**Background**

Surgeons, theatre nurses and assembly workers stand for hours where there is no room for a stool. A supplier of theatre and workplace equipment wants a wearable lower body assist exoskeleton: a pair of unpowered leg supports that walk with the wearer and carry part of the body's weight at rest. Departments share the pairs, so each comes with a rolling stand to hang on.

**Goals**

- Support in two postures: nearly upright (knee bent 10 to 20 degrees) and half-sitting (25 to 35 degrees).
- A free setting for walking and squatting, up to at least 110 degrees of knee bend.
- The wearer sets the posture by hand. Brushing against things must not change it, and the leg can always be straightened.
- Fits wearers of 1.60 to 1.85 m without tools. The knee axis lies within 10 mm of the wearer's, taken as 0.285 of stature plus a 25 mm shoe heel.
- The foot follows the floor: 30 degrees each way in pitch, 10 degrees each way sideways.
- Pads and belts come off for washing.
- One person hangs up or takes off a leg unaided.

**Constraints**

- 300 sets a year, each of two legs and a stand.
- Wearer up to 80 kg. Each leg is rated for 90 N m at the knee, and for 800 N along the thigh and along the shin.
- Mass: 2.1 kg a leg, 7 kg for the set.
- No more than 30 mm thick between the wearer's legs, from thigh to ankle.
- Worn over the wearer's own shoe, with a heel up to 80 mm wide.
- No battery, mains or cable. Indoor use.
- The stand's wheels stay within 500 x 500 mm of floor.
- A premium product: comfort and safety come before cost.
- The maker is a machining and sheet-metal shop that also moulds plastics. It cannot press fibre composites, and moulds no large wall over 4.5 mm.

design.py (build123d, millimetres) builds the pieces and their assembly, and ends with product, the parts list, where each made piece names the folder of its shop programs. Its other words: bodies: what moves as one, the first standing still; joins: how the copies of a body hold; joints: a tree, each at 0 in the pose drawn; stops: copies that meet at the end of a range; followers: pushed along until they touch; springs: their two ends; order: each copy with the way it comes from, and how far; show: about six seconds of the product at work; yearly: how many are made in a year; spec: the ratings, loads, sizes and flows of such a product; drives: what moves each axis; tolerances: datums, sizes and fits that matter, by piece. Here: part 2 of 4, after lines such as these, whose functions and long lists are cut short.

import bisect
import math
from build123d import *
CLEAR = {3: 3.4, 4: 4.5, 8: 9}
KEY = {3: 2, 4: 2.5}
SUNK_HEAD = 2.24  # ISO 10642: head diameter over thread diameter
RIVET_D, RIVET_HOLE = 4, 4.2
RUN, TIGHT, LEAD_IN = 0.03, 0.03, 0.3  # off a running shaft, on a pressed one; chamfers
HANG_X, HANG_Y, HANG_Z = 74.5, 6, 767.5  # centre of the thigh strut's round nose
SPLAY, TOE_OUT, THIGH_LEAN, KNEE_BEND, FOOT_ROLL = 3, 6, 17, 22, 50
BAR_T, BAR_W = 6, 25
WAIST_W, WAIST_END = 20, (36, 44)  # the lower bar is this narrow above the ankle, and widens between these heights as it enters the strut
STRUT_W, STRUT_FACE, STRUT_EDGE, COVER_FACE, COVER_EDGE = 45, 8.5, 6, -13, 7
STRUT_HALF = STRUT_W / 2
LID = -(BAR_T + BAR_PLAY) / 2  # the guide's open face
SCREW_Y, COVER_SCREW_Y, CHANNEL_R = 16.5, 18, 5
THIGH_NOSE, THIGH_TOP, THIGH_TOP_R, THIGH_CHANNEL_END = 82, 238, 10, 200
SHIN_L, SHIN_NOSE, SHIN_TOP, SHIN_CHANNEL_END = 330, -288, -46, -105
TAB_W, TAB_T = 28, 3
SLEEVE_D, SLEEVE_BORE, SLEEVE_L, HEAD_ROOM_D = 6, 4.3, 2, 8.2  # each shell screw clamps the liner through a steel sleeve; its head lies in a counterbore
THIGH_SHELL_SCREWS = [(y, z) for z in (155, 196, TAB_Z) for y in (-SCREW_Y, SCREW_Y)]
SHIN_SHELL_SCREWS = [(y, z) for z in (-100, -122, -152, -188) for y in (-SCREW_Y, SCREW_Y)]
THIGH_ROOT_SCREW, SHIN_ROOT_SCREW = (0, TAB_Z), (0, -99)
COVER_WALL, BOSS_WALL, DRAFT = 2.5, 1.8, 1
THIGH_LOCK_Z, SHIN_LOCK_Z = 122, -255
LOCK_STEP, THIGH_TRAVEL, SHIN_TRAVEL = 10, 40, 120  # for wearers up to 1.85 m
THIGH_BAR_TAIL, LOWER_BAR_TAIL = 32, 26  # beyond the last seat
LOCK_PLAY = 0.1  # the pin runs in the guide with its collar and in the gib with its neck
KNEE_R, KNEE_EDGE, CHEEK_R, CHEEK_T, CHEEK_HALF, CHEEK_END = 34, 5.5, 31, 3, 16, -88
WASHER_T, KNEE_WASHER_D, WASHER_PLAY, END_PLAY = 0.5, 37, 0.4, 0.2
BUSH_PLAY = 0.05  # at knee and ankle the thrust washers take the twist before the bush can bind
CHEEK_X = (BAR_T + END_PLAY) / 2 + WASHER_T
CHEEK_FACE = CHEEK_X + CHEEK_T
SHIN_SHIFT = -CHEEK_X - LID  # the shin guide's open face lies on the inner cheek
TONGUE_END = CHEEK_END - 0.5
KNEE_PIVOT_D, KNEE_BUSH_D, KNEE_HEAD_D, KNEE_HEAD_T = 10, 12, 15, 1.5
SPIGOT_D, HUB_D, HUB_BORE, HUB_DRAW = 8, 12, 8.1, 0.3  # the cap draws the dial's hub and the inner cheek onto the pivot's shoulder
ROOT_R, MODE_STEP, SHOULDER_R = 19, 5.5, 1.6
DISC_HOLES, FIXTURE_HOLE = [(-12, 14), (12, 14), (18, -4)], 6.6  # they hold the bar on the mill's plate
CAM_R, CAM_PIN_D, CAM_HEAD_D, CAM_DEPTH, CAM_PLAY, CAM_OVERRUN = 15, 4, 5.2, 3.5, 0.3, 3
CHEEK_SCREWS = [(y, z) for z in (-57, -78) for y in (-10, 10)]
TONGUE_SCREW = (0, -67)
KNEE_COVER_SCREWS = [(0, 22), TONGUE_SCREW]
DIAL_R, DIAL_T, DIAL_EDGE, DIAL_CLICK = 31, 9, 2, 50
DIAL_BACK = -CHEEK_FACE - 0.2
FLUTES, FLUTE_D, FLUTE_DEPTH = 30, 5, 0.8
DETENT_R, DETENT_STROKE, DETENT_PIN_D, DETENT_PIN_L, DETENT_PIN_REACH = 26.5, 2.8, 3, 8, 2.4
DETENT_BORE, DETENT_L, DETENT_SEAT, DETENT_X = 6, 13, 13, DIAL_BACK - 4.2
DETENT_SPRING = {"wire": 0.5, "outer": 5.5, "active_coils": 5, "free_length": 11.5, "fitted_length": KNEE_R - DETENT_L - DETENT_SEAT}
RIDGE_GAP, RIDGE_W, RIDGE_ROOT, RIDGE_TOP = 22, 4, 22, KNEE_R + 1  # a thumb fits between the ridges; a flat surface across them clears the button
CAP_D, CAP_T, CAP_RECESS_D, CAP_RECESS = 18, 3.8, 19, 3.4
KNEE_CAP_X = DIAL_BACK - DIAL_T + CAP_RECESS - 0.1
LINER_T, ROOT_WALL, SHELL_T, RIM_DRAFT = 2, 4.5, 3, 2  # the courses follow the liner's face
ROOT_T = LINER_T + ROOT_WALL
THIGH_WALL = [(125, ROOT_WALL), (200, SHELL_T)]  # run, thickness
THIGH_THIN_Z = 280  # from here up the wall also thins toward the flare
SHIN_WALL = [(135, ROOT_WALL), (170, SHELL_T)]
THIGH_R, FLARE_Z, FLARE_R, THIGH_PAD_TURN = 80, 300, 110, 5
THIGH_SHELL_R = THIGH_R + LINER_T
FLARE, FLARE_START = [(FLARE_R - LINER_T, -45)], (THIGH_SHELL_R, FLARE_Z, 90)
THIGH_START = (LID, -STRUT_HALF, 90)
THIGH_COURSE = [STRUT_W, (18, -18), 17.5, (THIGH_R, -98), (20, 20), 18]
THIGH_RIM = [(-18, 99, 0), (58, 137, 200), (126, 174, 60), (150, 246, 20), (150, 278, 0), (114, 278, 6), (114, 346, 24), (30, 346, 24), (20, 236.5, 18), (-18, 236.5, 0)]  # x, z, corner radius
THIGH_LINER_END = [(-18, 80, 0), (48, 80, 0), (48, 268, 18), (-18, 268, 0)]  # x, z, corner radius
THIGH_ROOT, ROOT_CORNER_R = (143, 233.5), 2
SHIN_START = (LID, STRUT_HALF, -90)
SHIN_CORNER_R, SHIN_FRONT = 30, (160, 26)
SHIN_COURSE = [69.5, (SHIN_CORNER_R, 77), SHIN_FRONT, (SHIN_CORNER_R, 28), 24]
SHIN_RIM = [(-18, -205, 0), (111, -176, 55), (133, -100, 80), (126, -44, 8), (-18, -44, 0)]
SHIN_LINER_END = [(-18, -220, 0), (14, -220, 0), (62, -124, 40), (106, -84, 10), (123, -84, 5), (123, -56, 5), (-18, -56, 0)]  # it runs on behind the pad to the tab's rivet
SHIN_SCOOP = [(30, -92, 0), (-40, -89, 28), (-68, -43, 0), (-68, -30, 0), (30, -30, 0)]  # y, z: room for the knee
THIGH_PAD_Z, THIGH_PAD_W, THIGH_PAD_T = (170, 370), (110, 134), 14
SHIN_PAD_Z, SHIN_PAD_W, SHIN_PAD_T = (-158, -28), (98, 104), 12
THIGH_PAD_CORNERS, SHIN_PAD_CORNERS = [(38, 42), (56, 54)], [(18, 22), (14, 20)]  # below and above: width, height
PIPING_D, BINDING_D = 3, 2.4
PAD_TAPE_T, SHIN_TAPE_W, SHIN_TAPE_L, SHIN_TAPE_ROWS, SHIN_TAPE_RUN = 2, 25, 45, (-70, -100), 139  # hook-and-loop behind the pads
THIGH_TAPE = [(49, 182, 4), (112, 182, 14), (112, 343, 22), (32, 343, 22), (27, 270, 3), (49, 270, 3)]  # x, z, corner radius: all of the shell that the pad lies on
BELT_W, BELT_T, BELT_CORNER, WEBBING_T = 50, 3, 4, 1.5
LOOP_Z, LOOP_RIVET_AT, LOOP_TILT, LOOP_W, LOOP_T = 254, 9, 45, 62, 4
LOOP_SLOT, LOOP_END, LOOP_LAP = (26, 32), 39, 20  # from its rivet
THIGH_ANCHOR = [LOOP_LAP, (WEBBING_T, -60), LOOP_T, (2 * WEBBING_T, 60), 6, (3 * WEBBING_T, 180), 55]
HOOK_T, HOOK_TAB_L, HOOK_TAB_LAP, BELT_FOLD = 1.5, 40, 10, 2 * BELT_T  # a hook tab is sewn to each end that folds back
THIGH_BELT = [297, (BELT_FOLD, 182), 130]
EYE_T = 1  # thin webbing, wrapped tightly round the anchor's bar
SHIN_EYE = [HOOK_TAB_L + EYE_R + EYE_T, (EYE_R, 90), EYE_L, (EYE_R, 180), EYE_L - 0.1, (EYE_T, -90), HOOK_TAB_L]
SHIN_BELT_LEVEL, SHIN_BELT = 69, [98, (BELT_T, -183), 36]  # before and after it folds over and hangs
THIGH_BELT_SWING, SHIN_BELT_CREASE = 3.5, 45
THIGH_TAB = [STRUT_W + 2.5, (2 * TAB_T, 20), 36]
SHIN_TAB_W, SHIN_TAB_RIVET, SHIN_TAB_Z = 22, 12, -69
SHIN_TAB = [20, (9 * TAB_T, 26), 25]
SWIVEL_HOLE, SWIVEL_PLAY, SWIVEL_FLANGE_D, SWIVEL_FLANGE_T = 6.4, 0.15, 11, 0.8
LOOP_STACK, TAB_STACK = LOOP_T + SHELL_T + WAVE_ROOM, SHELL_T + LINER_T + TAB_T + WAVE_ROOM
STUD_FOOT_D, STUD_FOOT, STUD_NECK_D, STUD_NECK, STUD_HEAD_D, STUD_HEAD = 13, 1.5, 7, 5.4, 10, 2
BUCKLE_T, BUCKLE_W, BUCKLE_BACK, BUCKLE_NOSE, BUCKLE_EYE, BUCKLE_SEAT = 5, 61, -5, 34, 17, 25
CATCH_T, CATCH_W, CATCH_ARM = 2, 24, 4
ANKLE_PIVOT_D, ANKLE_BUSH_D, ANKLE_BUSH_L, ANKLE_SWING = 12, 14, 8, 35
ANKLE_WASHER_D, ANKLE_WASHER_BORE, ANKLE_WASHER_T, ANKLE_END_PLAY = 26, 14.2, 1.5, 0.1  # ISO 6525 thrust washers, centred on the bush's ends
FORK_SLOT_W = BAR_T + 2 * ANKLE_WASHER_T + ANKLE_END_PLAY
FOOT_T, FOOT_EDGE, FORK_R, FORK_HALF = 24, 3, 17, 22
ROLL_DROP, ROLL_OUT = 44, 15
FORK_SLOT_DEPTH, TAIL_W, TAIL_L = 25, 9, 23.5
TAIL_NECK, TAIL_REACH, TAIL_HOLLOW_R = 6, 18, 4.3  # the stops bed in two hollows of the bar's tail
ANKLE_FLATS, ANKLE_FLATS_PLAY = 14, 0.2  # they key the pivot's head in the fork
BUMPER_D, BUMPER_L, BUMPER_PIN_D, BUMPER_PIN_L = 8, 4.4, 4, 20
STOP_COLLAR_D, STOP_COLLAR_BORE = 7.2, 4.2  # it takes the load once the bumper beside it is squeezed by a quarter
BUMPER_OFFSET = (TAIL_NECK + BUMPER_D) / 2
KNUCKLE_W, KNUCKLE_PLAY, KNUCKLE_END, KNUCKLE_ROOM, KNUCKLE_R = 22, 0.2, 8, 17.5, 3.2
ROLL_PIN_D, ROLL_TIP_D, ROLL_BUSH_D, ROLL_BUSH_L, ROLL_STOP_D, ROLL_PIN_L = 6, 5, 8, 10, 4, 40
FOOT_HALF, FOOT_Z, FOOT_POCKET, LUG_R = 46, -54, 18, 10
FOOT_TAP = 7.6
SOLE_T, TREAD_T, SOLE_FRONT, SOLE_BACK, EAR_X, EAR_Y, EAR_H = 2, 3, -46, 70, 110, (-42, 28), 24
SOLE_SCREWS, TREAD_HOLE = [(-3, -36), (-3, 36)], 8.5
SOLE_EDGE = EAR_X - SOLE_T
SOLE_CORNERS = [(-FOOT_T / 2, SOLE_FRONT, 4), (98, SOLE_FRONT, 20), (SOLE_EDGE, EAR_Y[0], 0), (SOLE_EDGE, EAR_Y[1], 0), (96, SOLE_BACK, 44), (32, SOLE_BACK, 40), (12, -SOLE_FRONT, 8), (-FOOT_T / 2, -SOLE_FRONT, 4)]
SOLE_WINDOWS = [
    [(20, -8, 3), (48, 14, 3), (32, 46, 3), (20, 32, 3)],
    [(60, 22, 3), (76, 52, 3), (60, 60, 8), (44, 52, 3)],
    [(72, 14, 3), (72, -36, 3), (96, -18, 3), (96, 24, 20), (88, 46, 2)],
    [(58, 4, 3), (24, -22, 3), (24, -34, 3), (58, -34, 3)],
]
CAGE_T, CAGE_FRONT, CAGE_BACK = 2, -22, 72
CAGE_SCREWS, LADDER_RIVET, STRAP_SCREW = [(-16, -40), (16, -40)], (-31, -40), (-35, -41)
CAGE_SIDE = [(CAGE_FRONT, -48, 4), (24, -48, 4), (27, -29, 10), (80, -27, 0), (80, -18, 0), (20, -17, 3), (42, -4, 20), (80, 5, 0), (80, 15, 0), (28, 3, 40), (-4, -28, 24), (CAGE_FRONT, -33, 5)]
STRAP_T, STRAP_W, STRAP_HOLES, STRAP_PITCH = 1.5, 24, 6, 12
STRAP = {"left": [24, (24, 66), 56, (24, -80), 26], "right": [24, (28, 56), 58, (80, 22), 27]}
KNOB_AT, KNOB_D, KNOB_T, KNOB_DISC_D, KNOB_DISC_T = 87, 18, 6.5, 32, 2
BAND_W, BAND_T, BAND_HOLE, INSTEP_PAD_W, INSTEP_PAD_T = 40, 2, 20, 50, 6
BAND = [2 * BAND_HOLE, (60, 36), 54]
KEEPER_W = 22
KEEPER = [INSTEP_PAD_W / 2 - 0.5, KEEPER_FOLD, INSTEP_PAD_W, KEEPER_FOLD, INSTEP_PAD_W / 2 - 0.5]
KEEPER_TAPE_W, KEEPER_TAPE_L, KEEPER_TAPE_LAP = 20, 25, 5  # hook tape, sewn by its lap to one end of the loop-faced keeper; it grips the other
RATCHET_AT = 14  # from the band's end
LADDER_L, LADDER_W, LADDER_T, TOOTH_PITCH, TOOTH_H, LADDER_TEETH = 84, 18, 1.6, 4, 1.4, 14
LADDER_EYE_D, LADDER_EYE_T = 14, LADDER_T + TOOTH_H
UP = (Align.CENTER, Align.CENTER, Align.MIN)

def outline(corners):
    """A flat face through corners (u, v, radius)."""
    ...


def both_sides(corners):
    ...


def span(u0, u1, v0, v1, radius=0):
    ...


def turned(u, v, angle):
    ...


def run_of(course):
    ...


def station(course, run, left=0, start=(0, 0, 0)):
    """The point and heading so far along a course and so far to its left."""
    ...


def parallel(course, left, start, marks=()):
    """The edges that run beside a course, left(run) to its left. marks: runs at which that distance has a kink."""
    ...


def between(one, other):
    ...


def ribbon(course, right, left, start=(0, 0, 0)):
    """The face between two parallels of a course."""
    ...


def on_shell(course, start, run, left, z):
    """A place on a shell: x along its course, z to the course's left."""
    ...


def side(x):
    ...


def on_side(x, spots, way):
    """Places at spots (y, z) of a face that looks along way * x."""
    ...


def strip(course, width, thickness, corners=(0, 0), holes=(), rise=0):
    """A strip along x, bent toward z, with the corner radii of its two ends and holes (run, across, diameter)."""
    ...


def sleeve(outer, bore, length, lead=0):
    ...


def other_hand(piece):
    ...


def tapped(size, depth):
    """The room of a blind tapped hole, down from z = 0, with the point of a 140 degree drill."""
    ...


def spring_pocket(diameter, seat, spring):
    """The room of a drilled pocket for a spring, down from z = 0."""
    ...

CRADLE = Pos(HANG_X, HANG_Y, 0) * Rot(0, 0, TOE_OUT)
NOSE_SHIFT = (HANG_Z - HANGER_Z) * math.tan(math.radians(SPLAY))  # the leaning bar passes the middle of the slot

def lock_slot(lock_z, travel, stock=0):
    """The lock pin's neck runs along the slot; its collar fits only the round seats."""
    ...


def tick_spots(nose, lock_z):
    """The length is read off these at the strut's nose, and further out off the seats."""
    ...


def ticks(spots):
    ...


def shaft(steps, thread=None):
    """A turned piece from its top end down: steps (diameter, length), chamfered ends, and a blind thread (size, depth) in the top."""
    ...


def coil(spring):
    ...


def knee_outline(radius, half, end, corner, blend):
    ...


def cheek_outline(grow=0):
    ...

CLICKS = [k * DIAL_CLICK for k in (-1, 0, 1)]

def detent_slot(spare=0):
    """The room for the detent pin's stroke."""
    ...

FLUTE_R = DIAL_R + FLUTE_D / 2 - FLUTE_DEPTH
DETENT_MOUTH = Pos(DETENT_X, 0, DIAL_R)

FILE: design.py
def cam_pocket():
    """Its inner wall is the cam, which only withdraws the block. Outward the pin is free, so a mode can be chosen with the knee bent."""
    free, end = CAM_R + 2 * MODE_STEP, DIAL_CLICK + CAM_OVERRUN
    cam = [turned(0, -CAM_R - k * MODE_STEP, -angle) for k, angle in enumerate(CLICKS)]
    rim = [turned(0, -free - CAM_PLAY, angle) for angle in (-end, 0, end)]
    with BuildSketch() as pocket:
        with BuildLine():
            ThreePointArc(*cam)
            Polyline(cam[-1], turned(0, -free, -end), rim[0])
            ThreePointArc(*rim)
            Polyline(rim[-1], turned(0, -CAM_R, end), cam[0])
        make_face()
        offset(amount=CAM_HEAD_D / 2)
    return pocket.sketch


def button_ridge():
    """One of the two ridges on the dial's rim that keep knocks off the detent's button."""
    with BuildPart() as ridge:
        with BuildSketch(side(DIAL_BACK)):
            add(span(RIDGE_GAP / 2, RIDGE_GAP / 2 + RIDGE_W, RIDGE_ROOT, RIDGE_TOP, 1.5))
        extrude(amount=1 - DIAL_T)
        fillet(ridge.edges().group_by(Axis.X)[0], 0.8)
    return ridge.part


def make_left_mode_dial():
    """Drawn at its middle click."""
    with BuildPart() as dial:
        with BuildSketch(side(DIAL_BACK)):
            Circle(DIAL_R)
        extrude(amount=-DIAL_T)
        fillet(dial.edges().group_by(Axis.X)[0], DIAL_EDGE)
        with BuildSketch(side(DIAL_BACK)):
            with PolarLocations(FLUTE_R, FLUTES):
                Circle(FLUTE_D / 2)
        extrude(amount=-DIAL_T, mode=Mode.SUBTRACT)
        add(button_ridge())
        add(other_hand(button_ridge()))
        with BuildSketch(side(DIAL_BACK)):
            add(cam_pocket())
        extrude(amount=-CAM_DEPTH, mode=Mode.SUBTRACT)
        with BuildSketch(side(DIAL_BACK)):
            add(detent_slot())
        extrude(amount=DETENT_X - DIAL_BACK, mode=Mode.SUBTRACT)
        add(DETENT_MOUTH * spring_pocket(DETENT_BORE, DIAL_R - DETENT_SEAT, DETENT_SPRING), mode=Mode.SUBTRACT)
        with Locations(*on_side(DIAL_BACK - DIAL_T, [(0, 0)], -1)):
            CounterBoreHole(HUB_D / 2, CAP_RECESS_D / 2, CAP_RECESS)
    return dial.part


def make_right_mode_dial():
    """Its cam runs the other way round, so on both legs the button points forward for free and backward for standing."""
    return other_hand(make_left_mode_dial())


HUB_STEPS = [(HUB_D - 2 * RUN, -CHEEK_FACE - KNEE_CAP_X)]


def make_dial_hub():
    with BuildPart() as hub:
        add(shaft(HUB_STEPS))
        Hole(HUB_BORE / 2)
    return hub.part


DETENT_STEPS = [(DETENT_BORE - LOCK_PLAY, DETENT_L)]
DETENT_CROSS_HOLE = Pos(DETENT_BORE / 2, 0, DETENT_R - KNEE_R) * Rot(0, 90, 0)


def make_detent_button():
    """It stands out of the dial's rim, where it also tells the mode by touch."""
    with BuildPart() as button:
        add(shaft(DETENT_STEPS))
        with Locations(DETENT_CROSS_HOLE):
            Hole(DETENT_PIN_D / 2)
    return button.part


def make_detent_spring():
    return coil(DETENT_SPRING)


SPIGOT_END = KNEE_CAP_X + HUB_DRAW
KNEE_PIVOT = dict(steps=[(SPIGOT_D - RUN, -CHEEK_X - SPIGOT_END), (KNEE_PIVOT_D - BUSH_PLAY, 2 * CHEEK_X), (KNEE_PIVOT_D + TIGHT, CHEEK_T), (KNEE_HEAD_D, KNEE_HEAD_T)], thread=(4, 7.5))


def make_knee_pivot():
    return shaft(**KNEE_PIVOT)


def make_pivot_cap():
    with BuildPart() as cap:
        add(shaft([(CAP_D, CAP_T)]))
        CounterSinkHole(CLEAR[4] / 2, 4 * SUNK_HEAD / 2, counter_sink_angle=90)
    return cap.part


def make_knee_washer():
    return sleeve(KNEE_WASHER_D, KNEE_PIVOT_D + WASHER_PLAY, WASHER_T)


KNEE_FACE, KNEE_RAMP = CHEEK_FACE + 3, 15


def knee_cover_skin():
    with BuildPart() as skin:
        with BuildSketch(side(CHEEK_X)):
            add(knee_outline(KNEE_R, STRUT_HALF, 2 * CHEEK_END, STRUT_EDGE + 1, 60))
        extrude(amount=KNEE_FACE - CHEEK_X)
        fillet(skin.edges().group_by(Axis.X)[-1], KNEE_EDGE)
        split(bisect_by=Plane((CHEEK_X, 0, CHEEK_END - 0.2), z_dir=(-math.tan(math.radians(DRAFT)), 0, 1)))
        split(bisect_by=Plane((STRUT_FACE + SHIN_SHIFT, 0, CHEEK_END), z_dir=(-1, 0, math.tan(math.radians(KNEE_RAMP)))))  # it ramps down to the guide's face
        with Locations(*on_side(KNEE_FACE, KNEE_COVER_SCREWS, 1)):
            CounterSinkHole(CLEAR[3] / 2, 3 * SUNK_HEAD / 2, counter_sink_angle=90)
    return skin.part


def make_knee_cover():
    with BuildPart() as cover:
        add(knee_cover_skin())
        with BuildSketch(side(CHEEK_X)):
            add(cheek_outline(0.4))
            add(span(-CHEEK_HALF - 0.4, CHEEK_HALF + 0.4, TONGUE_END, TONGUE_SCREW[1]))
        extrude(amount=CHEEK_T, mode=Mode.SUBTRACT)
        with Locations(side(CHEEK_FACE)):  # room for the pivot's head and the screws' tips
            Hole(KNEE_HEAD_D / 2 + 0.5, KNEE_HEAD_T + 0.3)
            with Locations(*CHEEK_SCREWS):
                Hole(2, 1.6)
    return cover.part


# ---------------------------------------------------------------- shells and pads

THIGH_AXIS = station(THIGH_COURSE, run_of(THIGH_COURSE[:3]), -THIGH_R, THIGH_START)[:2]
THIGH_WING = on_shell(THIGH_COURSE, THIGH_START, run_of(THIGH_COURSE[:-1]), LINER_T + SHELL_T, LOOP_Z)
THIGH_RIVET = THIGH_WING * Pos(LOOP_RIVET_AT, 0) * Rot(0, 0, -LOOP_TILT)
SHIN_CROWN = station(SHIN_COURSE, run_of(SHIN_COURSE[:2]) + run_of([SHIN_FRONT]) / 2, 0, SHIN_START)[:2]
SHIN_WING = on_shell(SHIN_COURSE, SHIN_START, run_of(SHIN_COURSE[:-1]), 0, SHIN_TAB_Z)
SHIN_RIVET = SHIN_WING * Pos(SHIN_TAB_RIVET, 0)


def tapering(course, start, way, rows):
    """Edges beyond the liner of a course, at distances that pass evenly through rows (run, distance). way: +1 to its left."""
    def distance(run):
        return way * (LINER_T + rows[0][1] + sum((t1 - t0) * min(max((run - a) / (b - a), 0), 1) for (a, t0), (b, t1) in zip(rows, rows[1:])))

    return parallel(course, distance, start, [run for run, _ in rows])


def shell_plan(inner_face, rows):
    """A solid wall. The root's free edge is rounded in line with the cover."""
    way = inner_face[-1]
    x, y = COVER_FACE + COVER_EDGE, way * (COVER_EDGE - STRUT_HALF)
    with BuildSketch() as plan:
        add(between(tapering(*inner_face, [(0, 0)]), tapering(*inner_face, rows)))
        with BuildSketch(mode=Mode.SUBTRACT):
            add(span(COVER_FACE, x, y, -way * STRUT_W))
            with Locations((x, y)):
                Circle(COVER_EDGE, mode=Mode.SUBTRACT)
    return plan.sketch


def thigh_thinning():
    """What the back loses on its way up to the flare."""
    with BuildPart() as wedge:
        with BuildSketch(Plane((*THIGH_AXIS, 0), (1, 0, 0), (0, -1, 0))):
            Polygon((THIGH_SHELL_R + SHELL_T, FLARE_Z), (THIGH_SHELL_R + 2 * ROOT_WALL - SHELL_T, 2 * THIGH_THIN_Z - FLARE_Z), (THIGH_SHELL_R + ROOT_T, FLARE_Z), align=None)
        revolve(axis=Axis((*THIGH_AXIS, 0), (0, 0, 1)), revolution_arc=180)
        split(bisect_by=side(station(THIGH_COURSE, THIGH_WALL[-1][0] + 2, LINER_T + SHELL_T, THIGH_START)[0]), keep=Keep.BOTTOM)
    return wedge.part


THIGH_FACE, SHIN_FACE = (THIGH_COURSE, THIGH_START, 1), (SHIN_COURSE, SHIN_START, -1)


def thigh_bounds():
    """The room within the thigh shell's rim."""
    back = THIGH_AXIS[1] + THIGH_R + 20
    with BuildPart() as bounds:
        with BuildSketch(Plane.XZ.offset(-back)):
            add(outline(THIGH_RIM))
        extrude(amount=back + STRUT_HALF + 1, taper=RIM_DRAFT)
        with BuildSketch(side(0)):  # the root ends above the button
            add(outline([(-STRUT_W, 0, 0), (STRUT_HALF + 0.5, 0, 0), (STRUT_HALF + 0.5, THIGH_ROOT[0] + 1, ROOT_CORNER_R), (-STRUT_W, THIGH_ROOT[0] + 3, 0)]))
        extrude(amount=COVER_FACE, both=True, mode=Mode.SUBTRACT)
    return bounds.part


def thigh_moulding():
    bounds = thigh_bounds()
    with BuildPart() as shell:
        with BuildSketch():
            add(shell_plan(THIGH_FACE, THIGH_WALL))
        extrude(amount=FLARE_Z)
        add(thigh_thinning(), mode=Mode.SUBTRACT)
        with BuildSketch(Plane((*THIGH_AXIS, 0), (1, 0, 0), (0, -1, 0))):  # the top flares away under the buttock
            add(ribbon(FLARE, -SHELL_T, 0, FLARE_START))
        revolve(axis=Axis((*THIGH_AXIS, 0), (0, 0, 1)), revolution_arc=180)
        add(bounds, mode=Mode.INTERSECT)
    return shell.part


def drilled(moulding, screws, cover_screw, rivets):
    with BuildPart() as shell:
        add(moulding)
        with Locations(*on_side(LID - ROOT_T, screws, -1)):
            CounterBoreHole(SLEEVE_D / 2, HEAD_ROOM_D / 2, ROOT_WALL - SLEEVE_L, ROOT_T)
        with Locations(*on_side(LID - ROOT_T, [cover_screw], -1)):
            Hole(CLEAR[3] / 2, ROOT_T)
        with Locations(*rivets):
            Hole(SWIVEL_HOLE / 2, ROOT_WALL)
    return shell.part


THIGH_SHELL_HOLES = (THIGH_SHELL_SCREWS, THIGH_ROOT_SCREW, [THIGH_RIVET])
SHIN_SHELL_HOLES = (SHIN_SHELL_SCREWS, SHIN_ROOT_SCREW, [SHIN_RIVET * Pos(0, 0, -LINER_T - SHELL_T) * Rot(180, 0, 0)])


def make_left_thigh_shell():
    return drilled(thigh_moulding(), *THIGH_SHELL_HOLES)


def make_right_thigh_shell():
    return other_hand(make_left_thigh_shell())


def shin_bounds():
    front = ROOT_T - SHIN_CROWN[1]
    with BuildPart() as bounds:
        with BuildSketch(Plane.XZ.offset(front)):
            add(outline(SHIN_RIM))
        extrude(amount=-front - STRUT_HALF - 1, taper=RIM_DRAFT)
        with BuildSketch(side(0)):
            add(outline(SHIN_SCOOP))
        extrude(amount=SHIN_CORNER_R, both=True, mode=Mode.SUBTRACT)
    return bounds.part


def shin_moulding():
    bounds = shin_bounds()
    with BuildPart() as shell:
        with BuildSketch():
            add(shell_plan(SHIN_FACE, SHIN_WALL))
        extrude(amount=SHIN_NOSE)
        add(bounds, mode=Mode.INTERSECT)
    return shell.part


def make_left_shin_shell():
    return drilled(shin_moulding(), *SHIN_SHELL_HOLES)


def make_right_shin_shell():
    return other_hand(make_left_shin_shell())


def liner_faces(course, start, bounds, end):
    """A liner's side toward the limb: it follows the shell's rim as far as the outline end."""
    reach = extrude(Plane.XZ * outline(end), 2 * THIGH_R, both=True) & bounds
    return [face for edge in parallel(course, lambda run: 0, start) for face in (Face.extrude(Pos(0, 0, -SHIN_L) * edge, (0, 0, 2 * SHIN_L)) & reach).faces()]


def thigh_liner_faces():
    return liner_faces(THIGH_COURSE[:4], THIGH_START, thigh_bounds(), THIGH_LINER_END)


def shin_liner_faces():
    return liner_faces(SHIN_COURSE, SHIN_START, shin_bounds(), SHIN_LINER_END)


def liner(faces, way, screws, cover_screw, swivels=()):
    """Rolled plate on the side of the shell that the wearer's weight stretches. way: +1 behind the limb."""
    with BuildPart() as plate:
        for face in faces:
            thicken(face, LINER_T, normal_override=(-0.5, way, 0))
        for diameter, spots in ((SLEEVE_BORE, screws), (CLEAR[3], [cover_screw])):
            with Locations(*on_side(LID, spots, 1)):
                Hole(diameter / 2, LINER_T)
        for place in swivels:
            with Locations(place):
                Hole(SWIVEL_HOLE / 2, LINER_T)
    return plate.part


def make_left_thigh_liner():
    return liner(thigh_liner_faces(), 1, THIGH_SHELL_SCREWS, THIGH_ROOT_SCREW)


def make_right_thigh_liner():
    return other_hand(make_left_thigh_liner())


def make_left_shin_liner():
    return liner(shin_liner_faces(), -1, SHIN_SHELL_SCREWS, SHIN_ROOT_SCREW, [SHIN_RIVET])


def make_right_shin_liner():
    return other_hand(make_left_shin_liner())


def pad_rings(course, heights, widths, thickness, corners, flare_z=None):
    """Sections of a cushion from bottom to top. Its back follows course to either side of x = 0, and it faces +y."""
    low, high = heights
    foot, head = ([(tall * (1 - math.cos(math.radians(a))), wide * (1 - math.sin(math.radians(a)))) for a in (4, 10, 18, 28, 40, 55, 72, 90)] for wide, tall in corners)
    start, end = low + foot[-1][0], high - head[-1][0]
    middle = [(start + (end - start) * k / 4, thickness, 0) for k in range(1, 4)]
    rings = []
    for z, depth, inset in [(low + d, d, i) for d, i in foot] + middle + [(high - d, d, i) for d, i in reversed(head)]:
        edge = 0.8 * thickness
        swell = thickness / 2 * math.sqrt(1 - (1 - min(depth / edge, 1)) ** 2)
        flare = FLARE_R - math.sqrt(FLARE_R**2 - (z - flare_z) ** 2) if flare_z and z > flare_z else 0
        reach = (widths[0] + (widths[1] - widths[0]) * ((z - low) / (high - low)) ** 2) / 2 - inset
        flat = bisect.bisect(range(int(100 * run_of(course))), reach, key=lambda k: station(course, k / 100, thickness / 2 - flare)[0]) / 100 - edge
        half = [(flat * k / 6, -swell) for k in range(6)]
        half += [(flat + edge * math.sin(math.radians(a)), -swell * math.cos(math.radians(a))) for a in range(0, 181, 30)]
        half += [(flat * k / 6, swell) for k in range(5, -1, -1)]
        points = [(*station(course, run, thickness / 2 + rise - flare)[:2], z) for run, rise in half]
        rings.append(points + [(-x, y, z) for x, y, _ in reversed(points[1:-1])])
    return rings


def cushion(rings):
    with BuildPart() as pad:
        loft([Face(Wire([Edge.make_spline([Vector(p) for p in ring], periodic=True, parameters=list(range(len(ring) + 1)))])) for ring in rings])
    return pad.part


THIGH_PAD = dict(course=[(THIGH_R, 90)], heights=THIGH_PAD_Z, widths=THIGH_PAD_W, thickness=THIGH_PAD_T, corners=THIGH_PAD_CORNERS, flare_z=FLARE_Z)
SHIN_PAD = dict(course=[(SHIN_FRONT[0] - PAD_TAPE_T, SHIN_FRONT[1] / 2), (SHIN_CORNER_R - PAD_TAPE_T, 90)], heights=SHIN_PAD_Z, widths=SHIN_PAD_W, thickness=SHIN_PAD_T, corners=SHIN_PAD_CORNERS)


def make_thigh_pad():
    return cushion(pad_rings(**THIGH_PAD))


def make_shin_pad():
    return cushion(pad_rings(**SHIN_PAD))


def seam(rings, diameter):
    """A cord up one edge of a cushion's rings, over its top and down the other."""
    edge = [ring[len(ring) // 4] for ring in rings[:-1]]
    crest = [tuple((a + b) / 2 for a, b in zip(rings[-1][k], rings[-1][len(rings[-1]) // 2 - k])) for k in (6, 3, 0)]
    half = edge + crest
    path = Edge.make_spline([Vector(p) for p in half + [(-x, y, z) for x, y, z in reversed(half[:-1])]])
    with BuildPart() as cord:
        with BuildSketch(Plane(path @ 0, z_dir=path % 0)):
            Circle(diameter / 2)
        sweep(path=path)
    return cord.part


def make_pad_piping():
    """The corded seam over the shin pad's top, where it stands above the shell."""
    rings = pad_rings(**SHIN_PAD)
    return seam(rings[len(rings) // 2 :], PIPING_D)


def make_pad_binding():
    """The seam between the thigh pad's mesh and its back."""
    return seam(pad_rings(**THIGH_PAD), BINDING_D)


def make_left_thigh_pad_tape():
    """One panel between pad and shell, up into the flare: the wearer's weight crosses it in shear."""
    with BuildPart() as tape:
        with BuildSketch(Plane((*THIGH_AXIS, 0), (1, 0, 0), (0, -1, 0))):
            add(ribbon([FLARE_Z, *FLARE], 0, PAD_TAPE_T, (THIGH_SHELL_R, 0, 90)))
        revolve(axis=Axis((*THIGH_AXIS, 0), (0, 0, 1)), revolution_arc=180)
        with BuildSketch(Plane.XZ):
            add(outline(THIGH_TAPE))
        extrude(amount=-2 * THIGH_R, mode=Mode.INTERSECT)
    return tape.part


def make_right_thigh_pad_tape():
    return other_hand(make_left_thigh_pad_tape())


def make_shin_pad_tape():
    """It lies between pad and liner, to either side of x = 0."""
    course = [(SHIN_FRONT[0], math.degrees(SHIN_TAPE_L / SHIN_FRONT[0]))]
    with BuildPart() as tape:
        with BuildSketch():
            add(ribbon(course, 0, PAD_TAPE_T, station(course, -SHIN_TAPE_L / 2)))
        extrude(amount=SHIN_TAPE_W / 2, both=True)
    return tape.part


# ---------------------------------------------------------------- belts

ROOT_HOLES = [(STRUT_HALF - SCREW_Y, 0, CLEAR[4]), (STRUT_HALF, 0, CLEAR[3]), (STRUT_HALF + SCREW_Y, 0, CLEAR[4])]
THIGH_STUD_AT, SHIN_STUD_AT = run_of(THIGH_TAB) - TAB_W / 2, run_of(SHIN_TAB) - SHIN_TAB_W / 2
THIGH_TAB_STRIP = dict(course=THIGH_TAB, width=TAB_W, thickness=TAB_T, corners=(THIGH_TOP_R, TAB_W / 2 - 1), holes=ROOT_HOLES + [(THIGH_STUD_AT, 0, CLEAR[4])])
SHIN_TAB_STRIP = dict(course=SHIN_TAB, width=SHIN_TAB_W, thickness=TAB_T, corners=(4, SHIN_TAB_W / 2 - 1), holes=[(SHIN_TAB_RIVET, 0, SWIVEL_HOLE), (SHIN_STUD_AT, 0, CLEAR[4])])

ANCHOR_END = station(THIGH_ANCHOR, run_of(THIGH_ANCHOR), start=(LOOP_SLOT[0] - LOOP_LAP, LOOP_T, 0))  # from the loop's rivet, whose head it clears
THIGH_ANCHOR_STRIP = dict(course=THIGH_ANCHOR, width=BELT_W, thickness=WEBBING_T, corners=(0, BELT_W / 2 - 1), holes=[(run_of(THIGH_ANCHOR) + ANCHOR_END[0], 0, 2 * RIVET_D)])
THIGH_BELT_PLACE = Pos(BELT_W / 2, 6, ANCHOR_END[1] + HOOK_T + BELT_T) * Rot(0, 0, 90 - THIGH_BELT_SWING) * Rot(180, 0, 0) * Pos(-BELT_W / 2, 0)
THIGH_BELT_STRIP = dict(course=THIGH_BELT, width=BELT_W, thickness=BELT_T, corners=(BELT_W / 2 - 1, BELT_CORNER))
SHIN_EYE_STRIP = dict(course=SHIN_EYE, width=BELT_W, thickness=EYE_T, corners=(BELT_CORNER, BELT_CORNER))
CREASE_R = BELT_FOLD - BELT_T / 2
CREASE_RISE = math.pi * CREASE_R * math.tan(math.radians(SHIN_BELT_CREASE))
CREASE = Pos(SHIN_BELT_LEVEL, 0) * Rot(0, 0, SHIN_BELT_CREASE)  # y along the slanted fold
SHIN_BELT_DROP = CREASE * Pos(0, -CREASE_RISE, 2 * BELT_FOLD) * Rot(0, 180, 0) * Rot(0, 0, -SHIN_BELT_CREASE)


def make_thigh_tab():
    return strip(**THIGH_TAB_STRIP)


def make_shin_tab():
    return strip(**SHIN_TAB_STRIP)


def make_belt_loop():
    half = [(LOOP_END, LOOP_W / 2, 5), (LOOP_SLOT[0] - 4, LOOP_W / 2, 6), (-9, 6, 8)]
    with BuildPart() as loop:
        with BuildSketch():
            add(outline(half + [(x, -y, r) for x, y, r in reversed(half)]))
            add(span(*LOOP_SLOT, -BELT_W / 2 - 1, BELT_W / 2 + 1, 1), mode=Mode.SUBTRACT)
        extrude(amount=LOOP_T)
        fillet(loop.edges().group_by(Axis.Z)[0] + loop.edges().group_by(Axis.Z)[-1], 1.3)
        Hole(SWIVEL_HOLE / 2)
    return loop.part


def swivel_steps(stack):
    return [(SWIVEL_HOLE - SWIVEL_PLAY, stack), (SWIVEL_FLANGE_D, SWIVEL_FLANGE_T)]


def swivel_bush(stack):
    with BuildPart() as bush:
        add(shaft(swivel_steps(stack)))
        Hole(RIVET_HOLE / 2)
    return bush.part


def make_loop_bush():
    return swivel_bush(LOOP_STACK)


def make_tab_bush():
    return swivel_bush(TAB_STACK)


def make_thigh_anchor():
    return strip(**THIGH_ANCHOR_STRIP)


def make_shin_anchor_band():
    return strip(**SHIN_EYE_STRIP)


def make_thigh_belt():
    return strip(**THIGH_BELT_STRIP)


def make_left_shin_belt():
    """One straight band. It leaves the anchor level, as it goes round the calf; open, it folds over and hangs."""
    with BuildPart() as belt:
        add(strip([SHIN_BELT_LEVEL + BELT_W], BELT_W, BELT_T, (BELT_CORNER, 0)))
        add(SHIN_BELT_DROP * Pos(-BELT_W, 0) * strip([BELT_W] + SHIN_BELT, BELT_W, BELT_T, (0, BELT_CORNER)))
        split(bisect_by=Plane(CREASE * Rot(0, -90, 0)))
        axis = CREASE * Plane((0, 0, BELT_FOLD), (0, 0, -1), (0, -1, 0)).location
        with BuildSketch(Plane(CREASE * Pos(0, 0, BELT_T / 2) * Rot(0, 90, 0))):
            Rectangle(BELT_T, BELT_W / math.cos(math.radians(SHIN_BELT_CREASE)))
        sweep(path=axis * Edge.make_helix(2 * CREASE_RISE, CREASE_RISE, CREASE_R), is_frenet=True)
    return belt.part


def make_right_shin_belt():
    """The same band, folded over the other way."""
    return other_hand(make_left_shin_belt())


def make_hook_tab():
    with BuildPart() as tab:
        with BuildSketch():
            add(span(0, HOOK_TAB_L, -BELT_W / 2, BELT_W / 2, BELT_CORNER))
        extrude(amount=HOOK_T)
    return tab.part


STUD_L = STUD_HEAD + STUD_NECK + STUD_FOOT
STUD_STEPS = [(STUD_HEAD_D, STUD_HEAD + STUD_NECK), (STUD_FOOT_D, STUD_FOOT)]


def make_buckle_stud():
    with BuildPart() as stud:
        add(shaft(STUD_STEPS))
        with BuildSketch(Plane.XZ):
            add(span(STUD_NECK_D / 2, STUD_FOOT_D, -STUD_HEAD - STUD_NECK, -STUD_HEAD))
        revolve(axis=Axis.Z, mode=Mode.SUBTRACT)
        Hole(4 / 2)  # M4
    return stud.part


def keyhole():
    with BuildSketch() as hole:
        with Locations((BUCKLE_EYE, 0)):
            Circle(STUD_HEAD_D / 2 + 0.4)
        with Locations(((BUCKLE_EYE + BUCKLE_SEAT) / 2, 0)):
            SlotCenterToCenter(BUCKLE_SEAT - BUCKLE_EYE, STUD_NECK_D + 0.4)
    return hole.sketch


CATCH_SPAN = (BUCKLE_EYE - 8.5, BUCKLE_SEAT - 1)


def make_buckle():
    """The belt folds round the bar at x = 0; the stud enters the eye, and the belt's pull seats it in the slot."""
    with BuildPart() as buckle:
        with BuildSketch():
            half = [(BUCKLE_BACK, BUCKLE_W / 2, 2), (12, BUCKLE_W / 2, 4), (12, BUCKLE_NOSE / 2, 3), (BUCKLE_SEAT + 10, BUCKLE_NOSE / 2, 14)]
            add(outline(half + [(x, -y, r) for x, y, r in reversed(half)]))
        extrude(amount=BUCKLE_T / 2, both=True)
        with BuildSketch():
            add(span(BUCKLE_T / 2, 2 * BELT_T + 0.6, -BELT_W / 2 - 1, BELT_W / 2 + 1, 0.8))
        extrude(amount=BUCKLE_T, both=True, mode=Mode.SUBTRACT)
        fillet(buckle.edges().group_by(Axis.Z)[0] + buckle.edges().group_by(Axis.Z)[-1], 1.3)
        extrude(keyhole(), BUCKLE_T, both=True, mode=Mode.SUBTRACT)
        with BuildSketch(Plane.XY.offset(BUCKLE_T / 2)):  # pocket of the catch, with room for its arms to spread
            add(span(CATCH_SPAN[0] - 0.1, CATCH_SPAN[1] + 0.5, -CATCH_W / 2 - 1, CATCH_W / 2 + 1, 2))
        extrude(amount=-CATCH_T, mode=Mode.SUBTRACT)
    return buckle.part


def make_buckle_catch():
    """Two spring arms whose noses close behind the stud's neck."""
    with BuildPart() as catch:
        with BuildSketch():
            add(span(*CATCH_SPAN, -CATCH_W / 2, CATCH_W / 2, 2))
            add(span(CATCH_SPAN[0] + 3, CATCH_SPAN[1] - 2, CATCH_ARM - CATCH_W / 2, CATCH_W / 2 - CATCH_ARM, 1.5), mode=Mode.SUBTRACT)
            add(span(BUCKLE_EYE, BUCKLE_SEAT, 0.3 - STUD_NECK_D / 2, STUD_NECK_D / 2 - 0.3), mode=Mode.SUBTRACT)
        extrude(amount=CATCH_T)
        fillet(catch.edges().filter_by(Axis.Z).filter_by(lambda e: abs(e.center().Y) < STUD_NECK_D / 2), 0.9)
    return catch.part


# ---------------------------------------------------------------- ankle and foot

LOWER_LOCK_Z = SHIN_L + SHIN_LOCK_Z
LOWER_BAR_END = LOWER_LOCK_Z + SHIN_TRAVEL + LOWER_BAR_TAIL
LOWER_BAR_HOLES = [(0, 20), (0, LOWER_BAR_END - 12)]  # they hold the bar on the mill's plate
LOWER_TICKS = tick_spots(SHIN_L + SHIN_NOSE, LOWER_LOCK_Z)
TAIL_HOLLOWS = [(way * (TAIL_NECK / 2 + TAIL_HOLLOW_R), -TAIL_REACH) for way in (-1, 1)]
BUMPERS = [turned(way * BUMPER_OFFSET, -TAIL_REACH, way * ANKLE_SWING) for way in (-1, 1)]


def lower_bar_outline(stock=0):
    with BuildSketch() as bar:
        Circle(ANKLE_WASHER_D / 2)
        add(outline(both_sides([(TAIL_W / 2, -TAIL_L, 1.5), (TAIL_W / 2, 0, 0), (WAIST_W / 2, 0, 0), (WAIST_W / 2, WAIST_END[0], 20), (BAR_W / 2, WAIST_END[1], 10), (BAR_W / 2, LOWER_BAR_END, CHANNEL_R)])))
        fillet(bar.vertices().filter_by(lambda v: 1 < v.Y < ANKLE_WASHER_D / 2), 12)
        fillet(bar.vertices().filter_by(lambda v: 1 < -v.Y < ANKLE_WASHER_D / 2), 3)
        with Locations(*TAIL_HOLLOWS):
            Circle(TAIL_HOLLOW_R - stock, mode=Mode.SUBTRACT)
    return bar.sketch


def make_lower_bar():
    with BuildPart() as bar:
        with BuildSketch(side(0)):
            add(lower_bar_outline())
            add(lock_slot(LOWER_LOCK_Z, SHIN_TRAVEL), mode=Mode.SUBTRACT)
            Circle(ANKLE_BUSH_D / 2, mode=Mode.SUBTRACT)  # H7 for a wrapped bush
            with Locations(*LOWER_BAR_HOLES):
                Circle(FIXTURE_HOLE / 2, mode=Mode.SUBTRACT)
        extrude(amount=BAR_T / 2, both=True)
        add(ticks(LOWER_TICKS), mode=Mode.SUBTRACT)
    return bar.part


def head_recess():
    half, reach = (ANKLE_FLATS + ANKLE_FLATS_PLAY) / 2, CAP_D / 2 + 1
    return span(-half, half, -reach, reach, 4.2)


def fork_outline():
    shoulder = FOOT_T / 2 + KNUCKLE_R - ROLL_DROP
    return outline(both_sides([(KNUCKLE_W / 2, -ROLL_DROP - KNUCKLE_END, 3.5), (KNUCKLE_W / 2, shoulder, KNUCKLE_R), (FORK_HALF + 2, shoulder, 4), (FORK_R - 2.5, FORK_R, FORK_R)]))


def make_ankle_fork():
    with BuildPart() as fork:
        with BuildSketch(side(0)):
            add(fork_outline())
        extrude(amount=FOOT_T / 2, both=True)
        fillet(fork.edges().group_by(Axis.X)[0] + fork.edges().group_by(Axis.X)[-1], FOOT_EDGE)
        with Locations((0, 0, -FORK_SLOT_DEPTH)):
            Box(FORK_SLOT_W, 4 * FORK_HALF, 4 * FORK_R, align=UP, mode=Mode.SUBTRACT)
        with Locations(*on_side(-FOOT_T / 2, [(0, 0)], -1)):
            CounterBoreHole(ANKLE_PIVOT_D / 2, CAP_RECESS_D / 2, CAP_RECESS)
        with BuildSketch(side(FOOT_T / 2)):
            add(head_recess())
        extrude(amount=-CAP_RECESS, mode=Mode.SUBTRACT)
        with Locations(*on_side(0, BUMPERS, 1)):
            Hole(BUMPER_PIN_D / 2)
        with Locations(Pos(0, 0, -ROLL_DROP) * Rot(90, 0, 0)):
            Hole(ROLL_BUSH_D / 2)  # H7 for two wrapped bushes
    return fork.part


ANKLE_CAP_X = CAP_RECESS - FOOT_T / 2
ANKLE_PIVOT = dict(steps=[(ANKLE_PIVOT_D - BUSH_PLAY, -2 * ANKLE_CAP_X), (CAP_D, CAP_T)], thread=(4, 7.5))


def make_ankle_pivot():
    with BuildPart() as pivot:
        add(shaft(**ANKLE_PIVOT))
        Box(2 * CAP_D, ANKLE_FLATS, 2 * FOOT_T, mode=Mode.INTERSECT)
    return pivot.part


def make_ankle_washer():
    return sleeve(ANKLE_WASHER_D, ANKLE_WASHER_BORE, ANKLE_WASHER_T)


def make_ankle_bumper():
    return sleeve(BUMPER_D, BUMPER_PIN_D, BUMPER_L)


def make_stop_collar():
    with BuildPart() as collar:
        add(shaft([(STOP_COLLAR_D, BUMPER_L)]))
        Hole(STOP_COLLAR_BORE / 2)
    return collar.part


ROLL_LAND = (ROLL_PIN_L - KNUCKLE_W - KNUCKLE_PLAY) / 2
ROLL_PIN_STEPS = [(ROLL_TIP_D + TIGHT, ROLL_LAND), (ROLL_PIN_D - RUN, KNUCKLE_W + KNUCKLE_PLAY), (ROLL_PIN_D + TIGHT, ROLL_LAND)]


def make_roll_pin():
    """Both ends are pressed into the foot block's lugs; only the thin tip and the journal pass through the bushes."""
    return shaft(ROLL_PIN_STEPS)


ROLL_STOP = turned(0, -(KNUCKLE_END + ROLL_STOP_D / 2) / math.cos(math.radians((FOOT_ROLL + ROLL_OUT) / 2)), (FOOT_ROLL - ROLL_OUT) / 2)  # x, z: the fork's flat end meets it both ways
STRAP_HOLES_IN_BLOCK = [STRAP_SCREW, (-STRAP_SCREW[0], STRAP_SCREW[1])]  # one block serves either leg


def foot_block_outline():
    lug = (KNUCKLE_W + KNUCKLE_PLAY) / 2
    return outline(both_sides([(22, FOOT_Z + 4, 4), (27, FOOT_Z, 4), (FOOT_HALF, FOOT_Z, 3.5), (FOOT_HALF, FOOT_Z + 16, 10), (FORK_HALF, -14, 14), (FORK_HALF, FOOT_T / 2, 3.5), (lug, FOOT_T / 2, 3.5), (lug, -KNUCKLE_ROOM, KNUCKLE_R)]))


def foot_pocket():
    return outline(both_sides([(32, FOOT_Z + 9, 4), (11, -KNUCKLE_ROOM - 5, 5)]))


def make_foot_block():
    with BuildPart() as block:
        with BuildSketch(side(0)):
            add(foot_block_outline())
        extrude(amount=FOOT_T / 2, both=True)
        fillet(block.edges().group_by(Axis.X)[0] + block.edges().group_by(Axis.X)[-1], FOOT_EDGE)
        with BuildSketch(Plane.XZ):  # the lugs are rounded about the roll axis
            add(span(-FOOT_T, FOOT_T, FOOT_T / 2 - LUG_R, FOOT_T))
            add(span(-FOOT_T / 2, FOOT_T / 2, -FOOT_T, FOOT_T / 2, LUG_R), mode=Mode.SUBTRACT)
        extrude(amount=FOOT_HALF, both=True, mode=Mode.SUBTRACT)
        with BuildSketch(side(-FOOT_T / 2)):
            add(foot_pocket())
        extrude(amount=FOOT_POCKET, mode=Mode.SUBTRACT)
        with Locations(Plane.XZ):
            Hole(ROLL_TIP_D / 2)
            Cylinder(ROLL_PIN_D / 2, FOOT_HALF, align=UP, mode=Mode.SUBTRACT)
            with Locations(ROLL_STOP):
                Hole(ROLL_STOP_D / 2)
        with Locations(*on_side(FOOT_T / 2, CAGE_SCREWS, 1)):
            Hole(4 / 2)
        hole = tapped(4, FOOT_TAP)
        with Locations(*on_side(FOOT_T / 2, STRAP_HOLES_IN_BLOCK, 1), *[Pos(x, y, FOOT_Z) * Rot(180, 0, 0) for x, y in SOLE_SCREWS]):
            add(hole, mode=Mode.SUBTRACT)
    return block.part


def sole_outline(screw_hole):
    """The lattice under the heel, up to where the ear bends up."""
    with BuildSketch() as sole:
        add(outline(SOLE_CORNERS))
        for window in SOLE_WINDOWS:
            add(outline(window), mode=Mode.SUBTRACT)
        with Locations(*SOLE_SCREWS):
            Circle(screw_hole / 2, mode=Mode.SUBTRACT)
    return sole.sketch


EAR_CORNERS = [(y - way * inset, FOOT_Z + height, radius) for y, way in zip(EAR_Y, (-1, 1)) for inset, height, radius in [(0, SOLE_T, 0), (0, 10, 4), (5, EAR_H, 8)][::-way]]


def make_left_sole():
    with BuildPart() as sole:
        with BuildSketch(Plane.XY.offset(FOOT_Z)):
            add(sole_outline(CLEAR[4]))
        extrude(amount=-SOLE_T)
        with BuildSketch(Plane.XZ.offset(-EAR_Y[1])):
            add(ribbon([(2 * SOLE_T, 90)], 0, SOLE_T, (SOLE_EDGE, FOOT_Z - SOLE_T, 0)))
        extrude(amount=EAR_Y[1] - EAR_Y[0])
        with BuildSketch(side(EAR_X)):
            add(outline(EAR_CORNERS))
            with Locations(*CAGE_SCREWS, LADDER_RIVET):
                Circle(RIVET_HOLE / 2, mode=Mode.SUBTRACT)
        extrude(amount=SOLE_T)
    return sole.part


def make_right_sole():
    return other_hand(make_left_sole())


def make_tread():
    with BuildPart() as tread:
        extrude(sole_outline(TREAD_HOLE), TREAD_T / 2, both=True)
    return tread.part


CAGE_X = (FOOT_T / 2 + EAR_X) / 2
CAGE_R = EAR_X - CAGE_X
CAGE_ARM = CAGE_BACK - CAGE_R - CAGE_FRONT
CAGE_COURSE, CAGE_START = [CAGE_ARM, (CAGE_R, -180), CAGE_ARM], (-CAGE_R, CAGE_FRONT, 90)


def make_heel_cage():
    """Rolled plate. The seated wearer's heel pushes back into its two bands."""
    with BuildPart() as cage:
        with BuildSketch():
            add(ribbon(CAGE_COURSE, -CAGE_T, 0, CAGE_START))
        extrude(amount=-FOOT_Z, both=True)
        with BuildSketch(side(0)):
            add(outline(CAGE_SIDE))
            with Locations(*CAGE_SCREWS):
                Circle(RIVET_HOLE / 2, mode=Mode.SUBTRACT)
        extrude(amount=EAR_X, both=True, mode=Mode.INTERSECT)
    return cage.part


def instep_strap(hand):
    holes = [(STRAP_W / 2, 0, CLEAR[4])] + [(KNOB_AT + (k - 2) * STRAP_PITCH, 0, CLEAR[4]) for k in range(STRAP_HOLES)]
    return dict(course=STRAP[hand], width=STRAP_W, thickness=STRAP_T, corners=(STRAP_W / 2 - 1, STRAP_W / 2 - 1), holes=holes)


def make_left_instep_strap():
    return strip(**instep_strap("left"))


def make_right_instep_strap():
    return strip(**instep_strap("right"))


BAND_SCREWS = (BAND_HOLE, run_of(BAND) - RATCHET_AT)
BAND_STRIP = dict(course=BAND, width=BAND_W, thickness=BAND_T, corners=(BAND_W / 2 - 1, 10), holes=[(run, 0, CLEAR[4]) for run in BAND_SCREWS])
INSTEP_PAD_STRIP = dict(course=BAND, width=INSTEP_PAD_W, thickness=INSTEP_PAD_T, corners=(18, 14), holes=[(run, 0, 10) for run in BAND_SCREWS], rise=BAND_T)
KEEPER_STRIP = dict(course=KEEPER, width=KEEPER_W, thickness=WEBBING_T)


def make_pad_keeper():
    return strip(**KEEPER_STRIP)


def make_keeper_tape():
    return strip([KEEPER_TAPE_L], KEEPER_TAPE_W, HOOK_T, (BELT_CORNER, 0))


def make_instep_band():
    return strip(**BAND_STRIP)


def make_instep_pad():
    return strip(**INSTEP_PAD_STRIP)


KNOB_STEPS = [(KNOB_D, KNOB_T - KNOB_DISC_T), (KNOB_DISC_D, KNOB_DISC_T)]


def make_strap_knob():
    with BuildPart() as knob:
        add(shaft(KNOB_STEPS))
        Hole(4 / 2)  # M4
    return knob.part


def make_ladder_strap():
    with BuildPart() as ladder:
        with BuildSketch():
            with Locations(((LADDER_L - LADDER_W) / 2, 0)):
                SlotOverall(LADDER_L, LADDER_W)
        extrude(amount=LADDER_T)
        Cylinder(LADDER_EYE_D / 2, LADDER_EYE_T, align=UP)
        Hole(RIVET_HOLE / 2)
        with BuildSketch(Plane.XZ):
            with Locations(*[(12 + k * TOOTH_PITCH, LADDER_T) for k in range(LADDER_TEETH)]):
                Polygon((0, 0), (TOOTH_PITCH - 0.8, 0), (0.9, TOOTH_H), (0, TOOTH_H), align=None)
        extrude(amount=LADDER_W / 2 - 2, both=True)
    return ladder.part


RATCHET_PIN = Pos(16, 0, 13) * Rot(90, 0, 0)


def make_ratchet_base():
    with BuildPart() as base:
        with BuildSketch(Plane.XZ):
            add(outline([(-16, 0, 0), (24, 0, 2), (24, 18, 6), (6, 18, 6), (-16, 9, 3)]))
        extrude(amount=LADDER_W / 2 + 3, both=True)
        with Locations((0, 0, 4)):
            Box(60, LADDER_W + 2, 20, align=UP, mode=Mode.SUBTRACT)
        with Locations(RATCHET_PIN):
            Cylinder(1.5, LADDER_W + 8)
        Hole(4 / 2, 4)  # M4
    return base.part


def make_ratchet_lever():
    with BuildPart() as lever:
        with BuildSketch(Plane.XZ):
            add(outline([(22, 8, 4), (22, 21, 6), (-6, 21, 20), (-26, 17, 1), (-26, 14, 1), (4, 15, 6), (11, 8, 3)]))
        extrude(amount=LADDER_W / 2 + 0.8, both=True)
        with Locations(RATCHET_PIN):
            Hole(1.55)
    return lever.part


# ---------------------------------------------------------------- standard parts


def screw(head, size, length, key):
    """head: its outline (radius, z, corner) from the top down to the shank."""
    top = head[0][1]
    with BuildPart() as bolt:
        with BuildSketch(Plane.XZ):
            add(outline([(0, top, 0), *head, (size / 2, 0.1 * size - length, 0), (0.4 * size, -length, 0), (0, -length, 0)]))
        revolve(axis=Axis.Z)
        with BuildSketch(Plane.XY.offset(top)):
            RegularPolygon(key / 2, 6, major_radius=False)
        extrude(amount=-0.4 * size, mode=Mode.SUBTRACT)
    return bolt.part


def sunk_screw(size, length):  # ISO 10642
    return screw([(size * SUNK_HEAD / 2, 0, 0), (size / 2, size * (1 - SUNK_HEAD) / 2, 0)], size, length, KEY[size])


def button_screw(size, length):  # ISO 7380
    head = [(0.45, 0.55, 0), (0.95, 0.275, 0.3), (0.95, 0, 0), (0.5, 0, 0)]
    return screw([tuple(size * share for share in corner) for corner in head], size, length, KEY[size])


def make_post_screw():  # ISO 4762, M8 x 16
    return screw([(6.5, 8, 0.8), (6.5, 0, 0), (4, 0, 0)], 8, 16, 6)


def rivet(grip):
    with BuildPart() as body:
        with BuildSketch(Plane.XZ):
            add(outline([(0, 2.4, 0), (3.5, 1.8, 1.8), (3.5, 0, 0), (RIVET_D / 2, 0, 0), (RIVET_D / 2, -grip, 0), (3.5, -grip, 0), (3.5, -grip - 1.8, 1.8), (0, -grip - 2.4, 0)]))
        revolve(axis=Axis.Z)
    return body.part


# ---------------------------------------------------------------- where the copies stand

FLIP = Rot(180, 0, 0)
THIGH = CRADLE * Pos(-NOSE_SHIFT, 0, HANG_Z) * Rot(0, -SPLAY, 0) * Rot(-THIGH_LEAN, 0, 0) * Pos(0, 0, -THIGH_NOSE - STRUT_HALF)
KNEE = THIGH * Rot(KNEE_BEND, 0, 0)
SHIN = KNEE * Pos(SHIN_SHIFT, 0, 0)
ANKLE = SHIN * Pos(0, 0, -SHIN_L)
FOOT = ANKLE * Pos(0, 0, -ROLL_DROP) * Rot(0, FOOT_ROLL, 0)


def opposite(place):
    """The same place on the other leg, for a piece that is symmetric, or mirrored, about its own XZ plane."""
    plane = Plane(place)
    return Plane(*[(-v.X, v.Y, v.Z) for v in (plane.origin, plane.x_dir, plane.z_dir)]).location


def sided(hand, place):
    return place if hand == "left" else opposite(place)
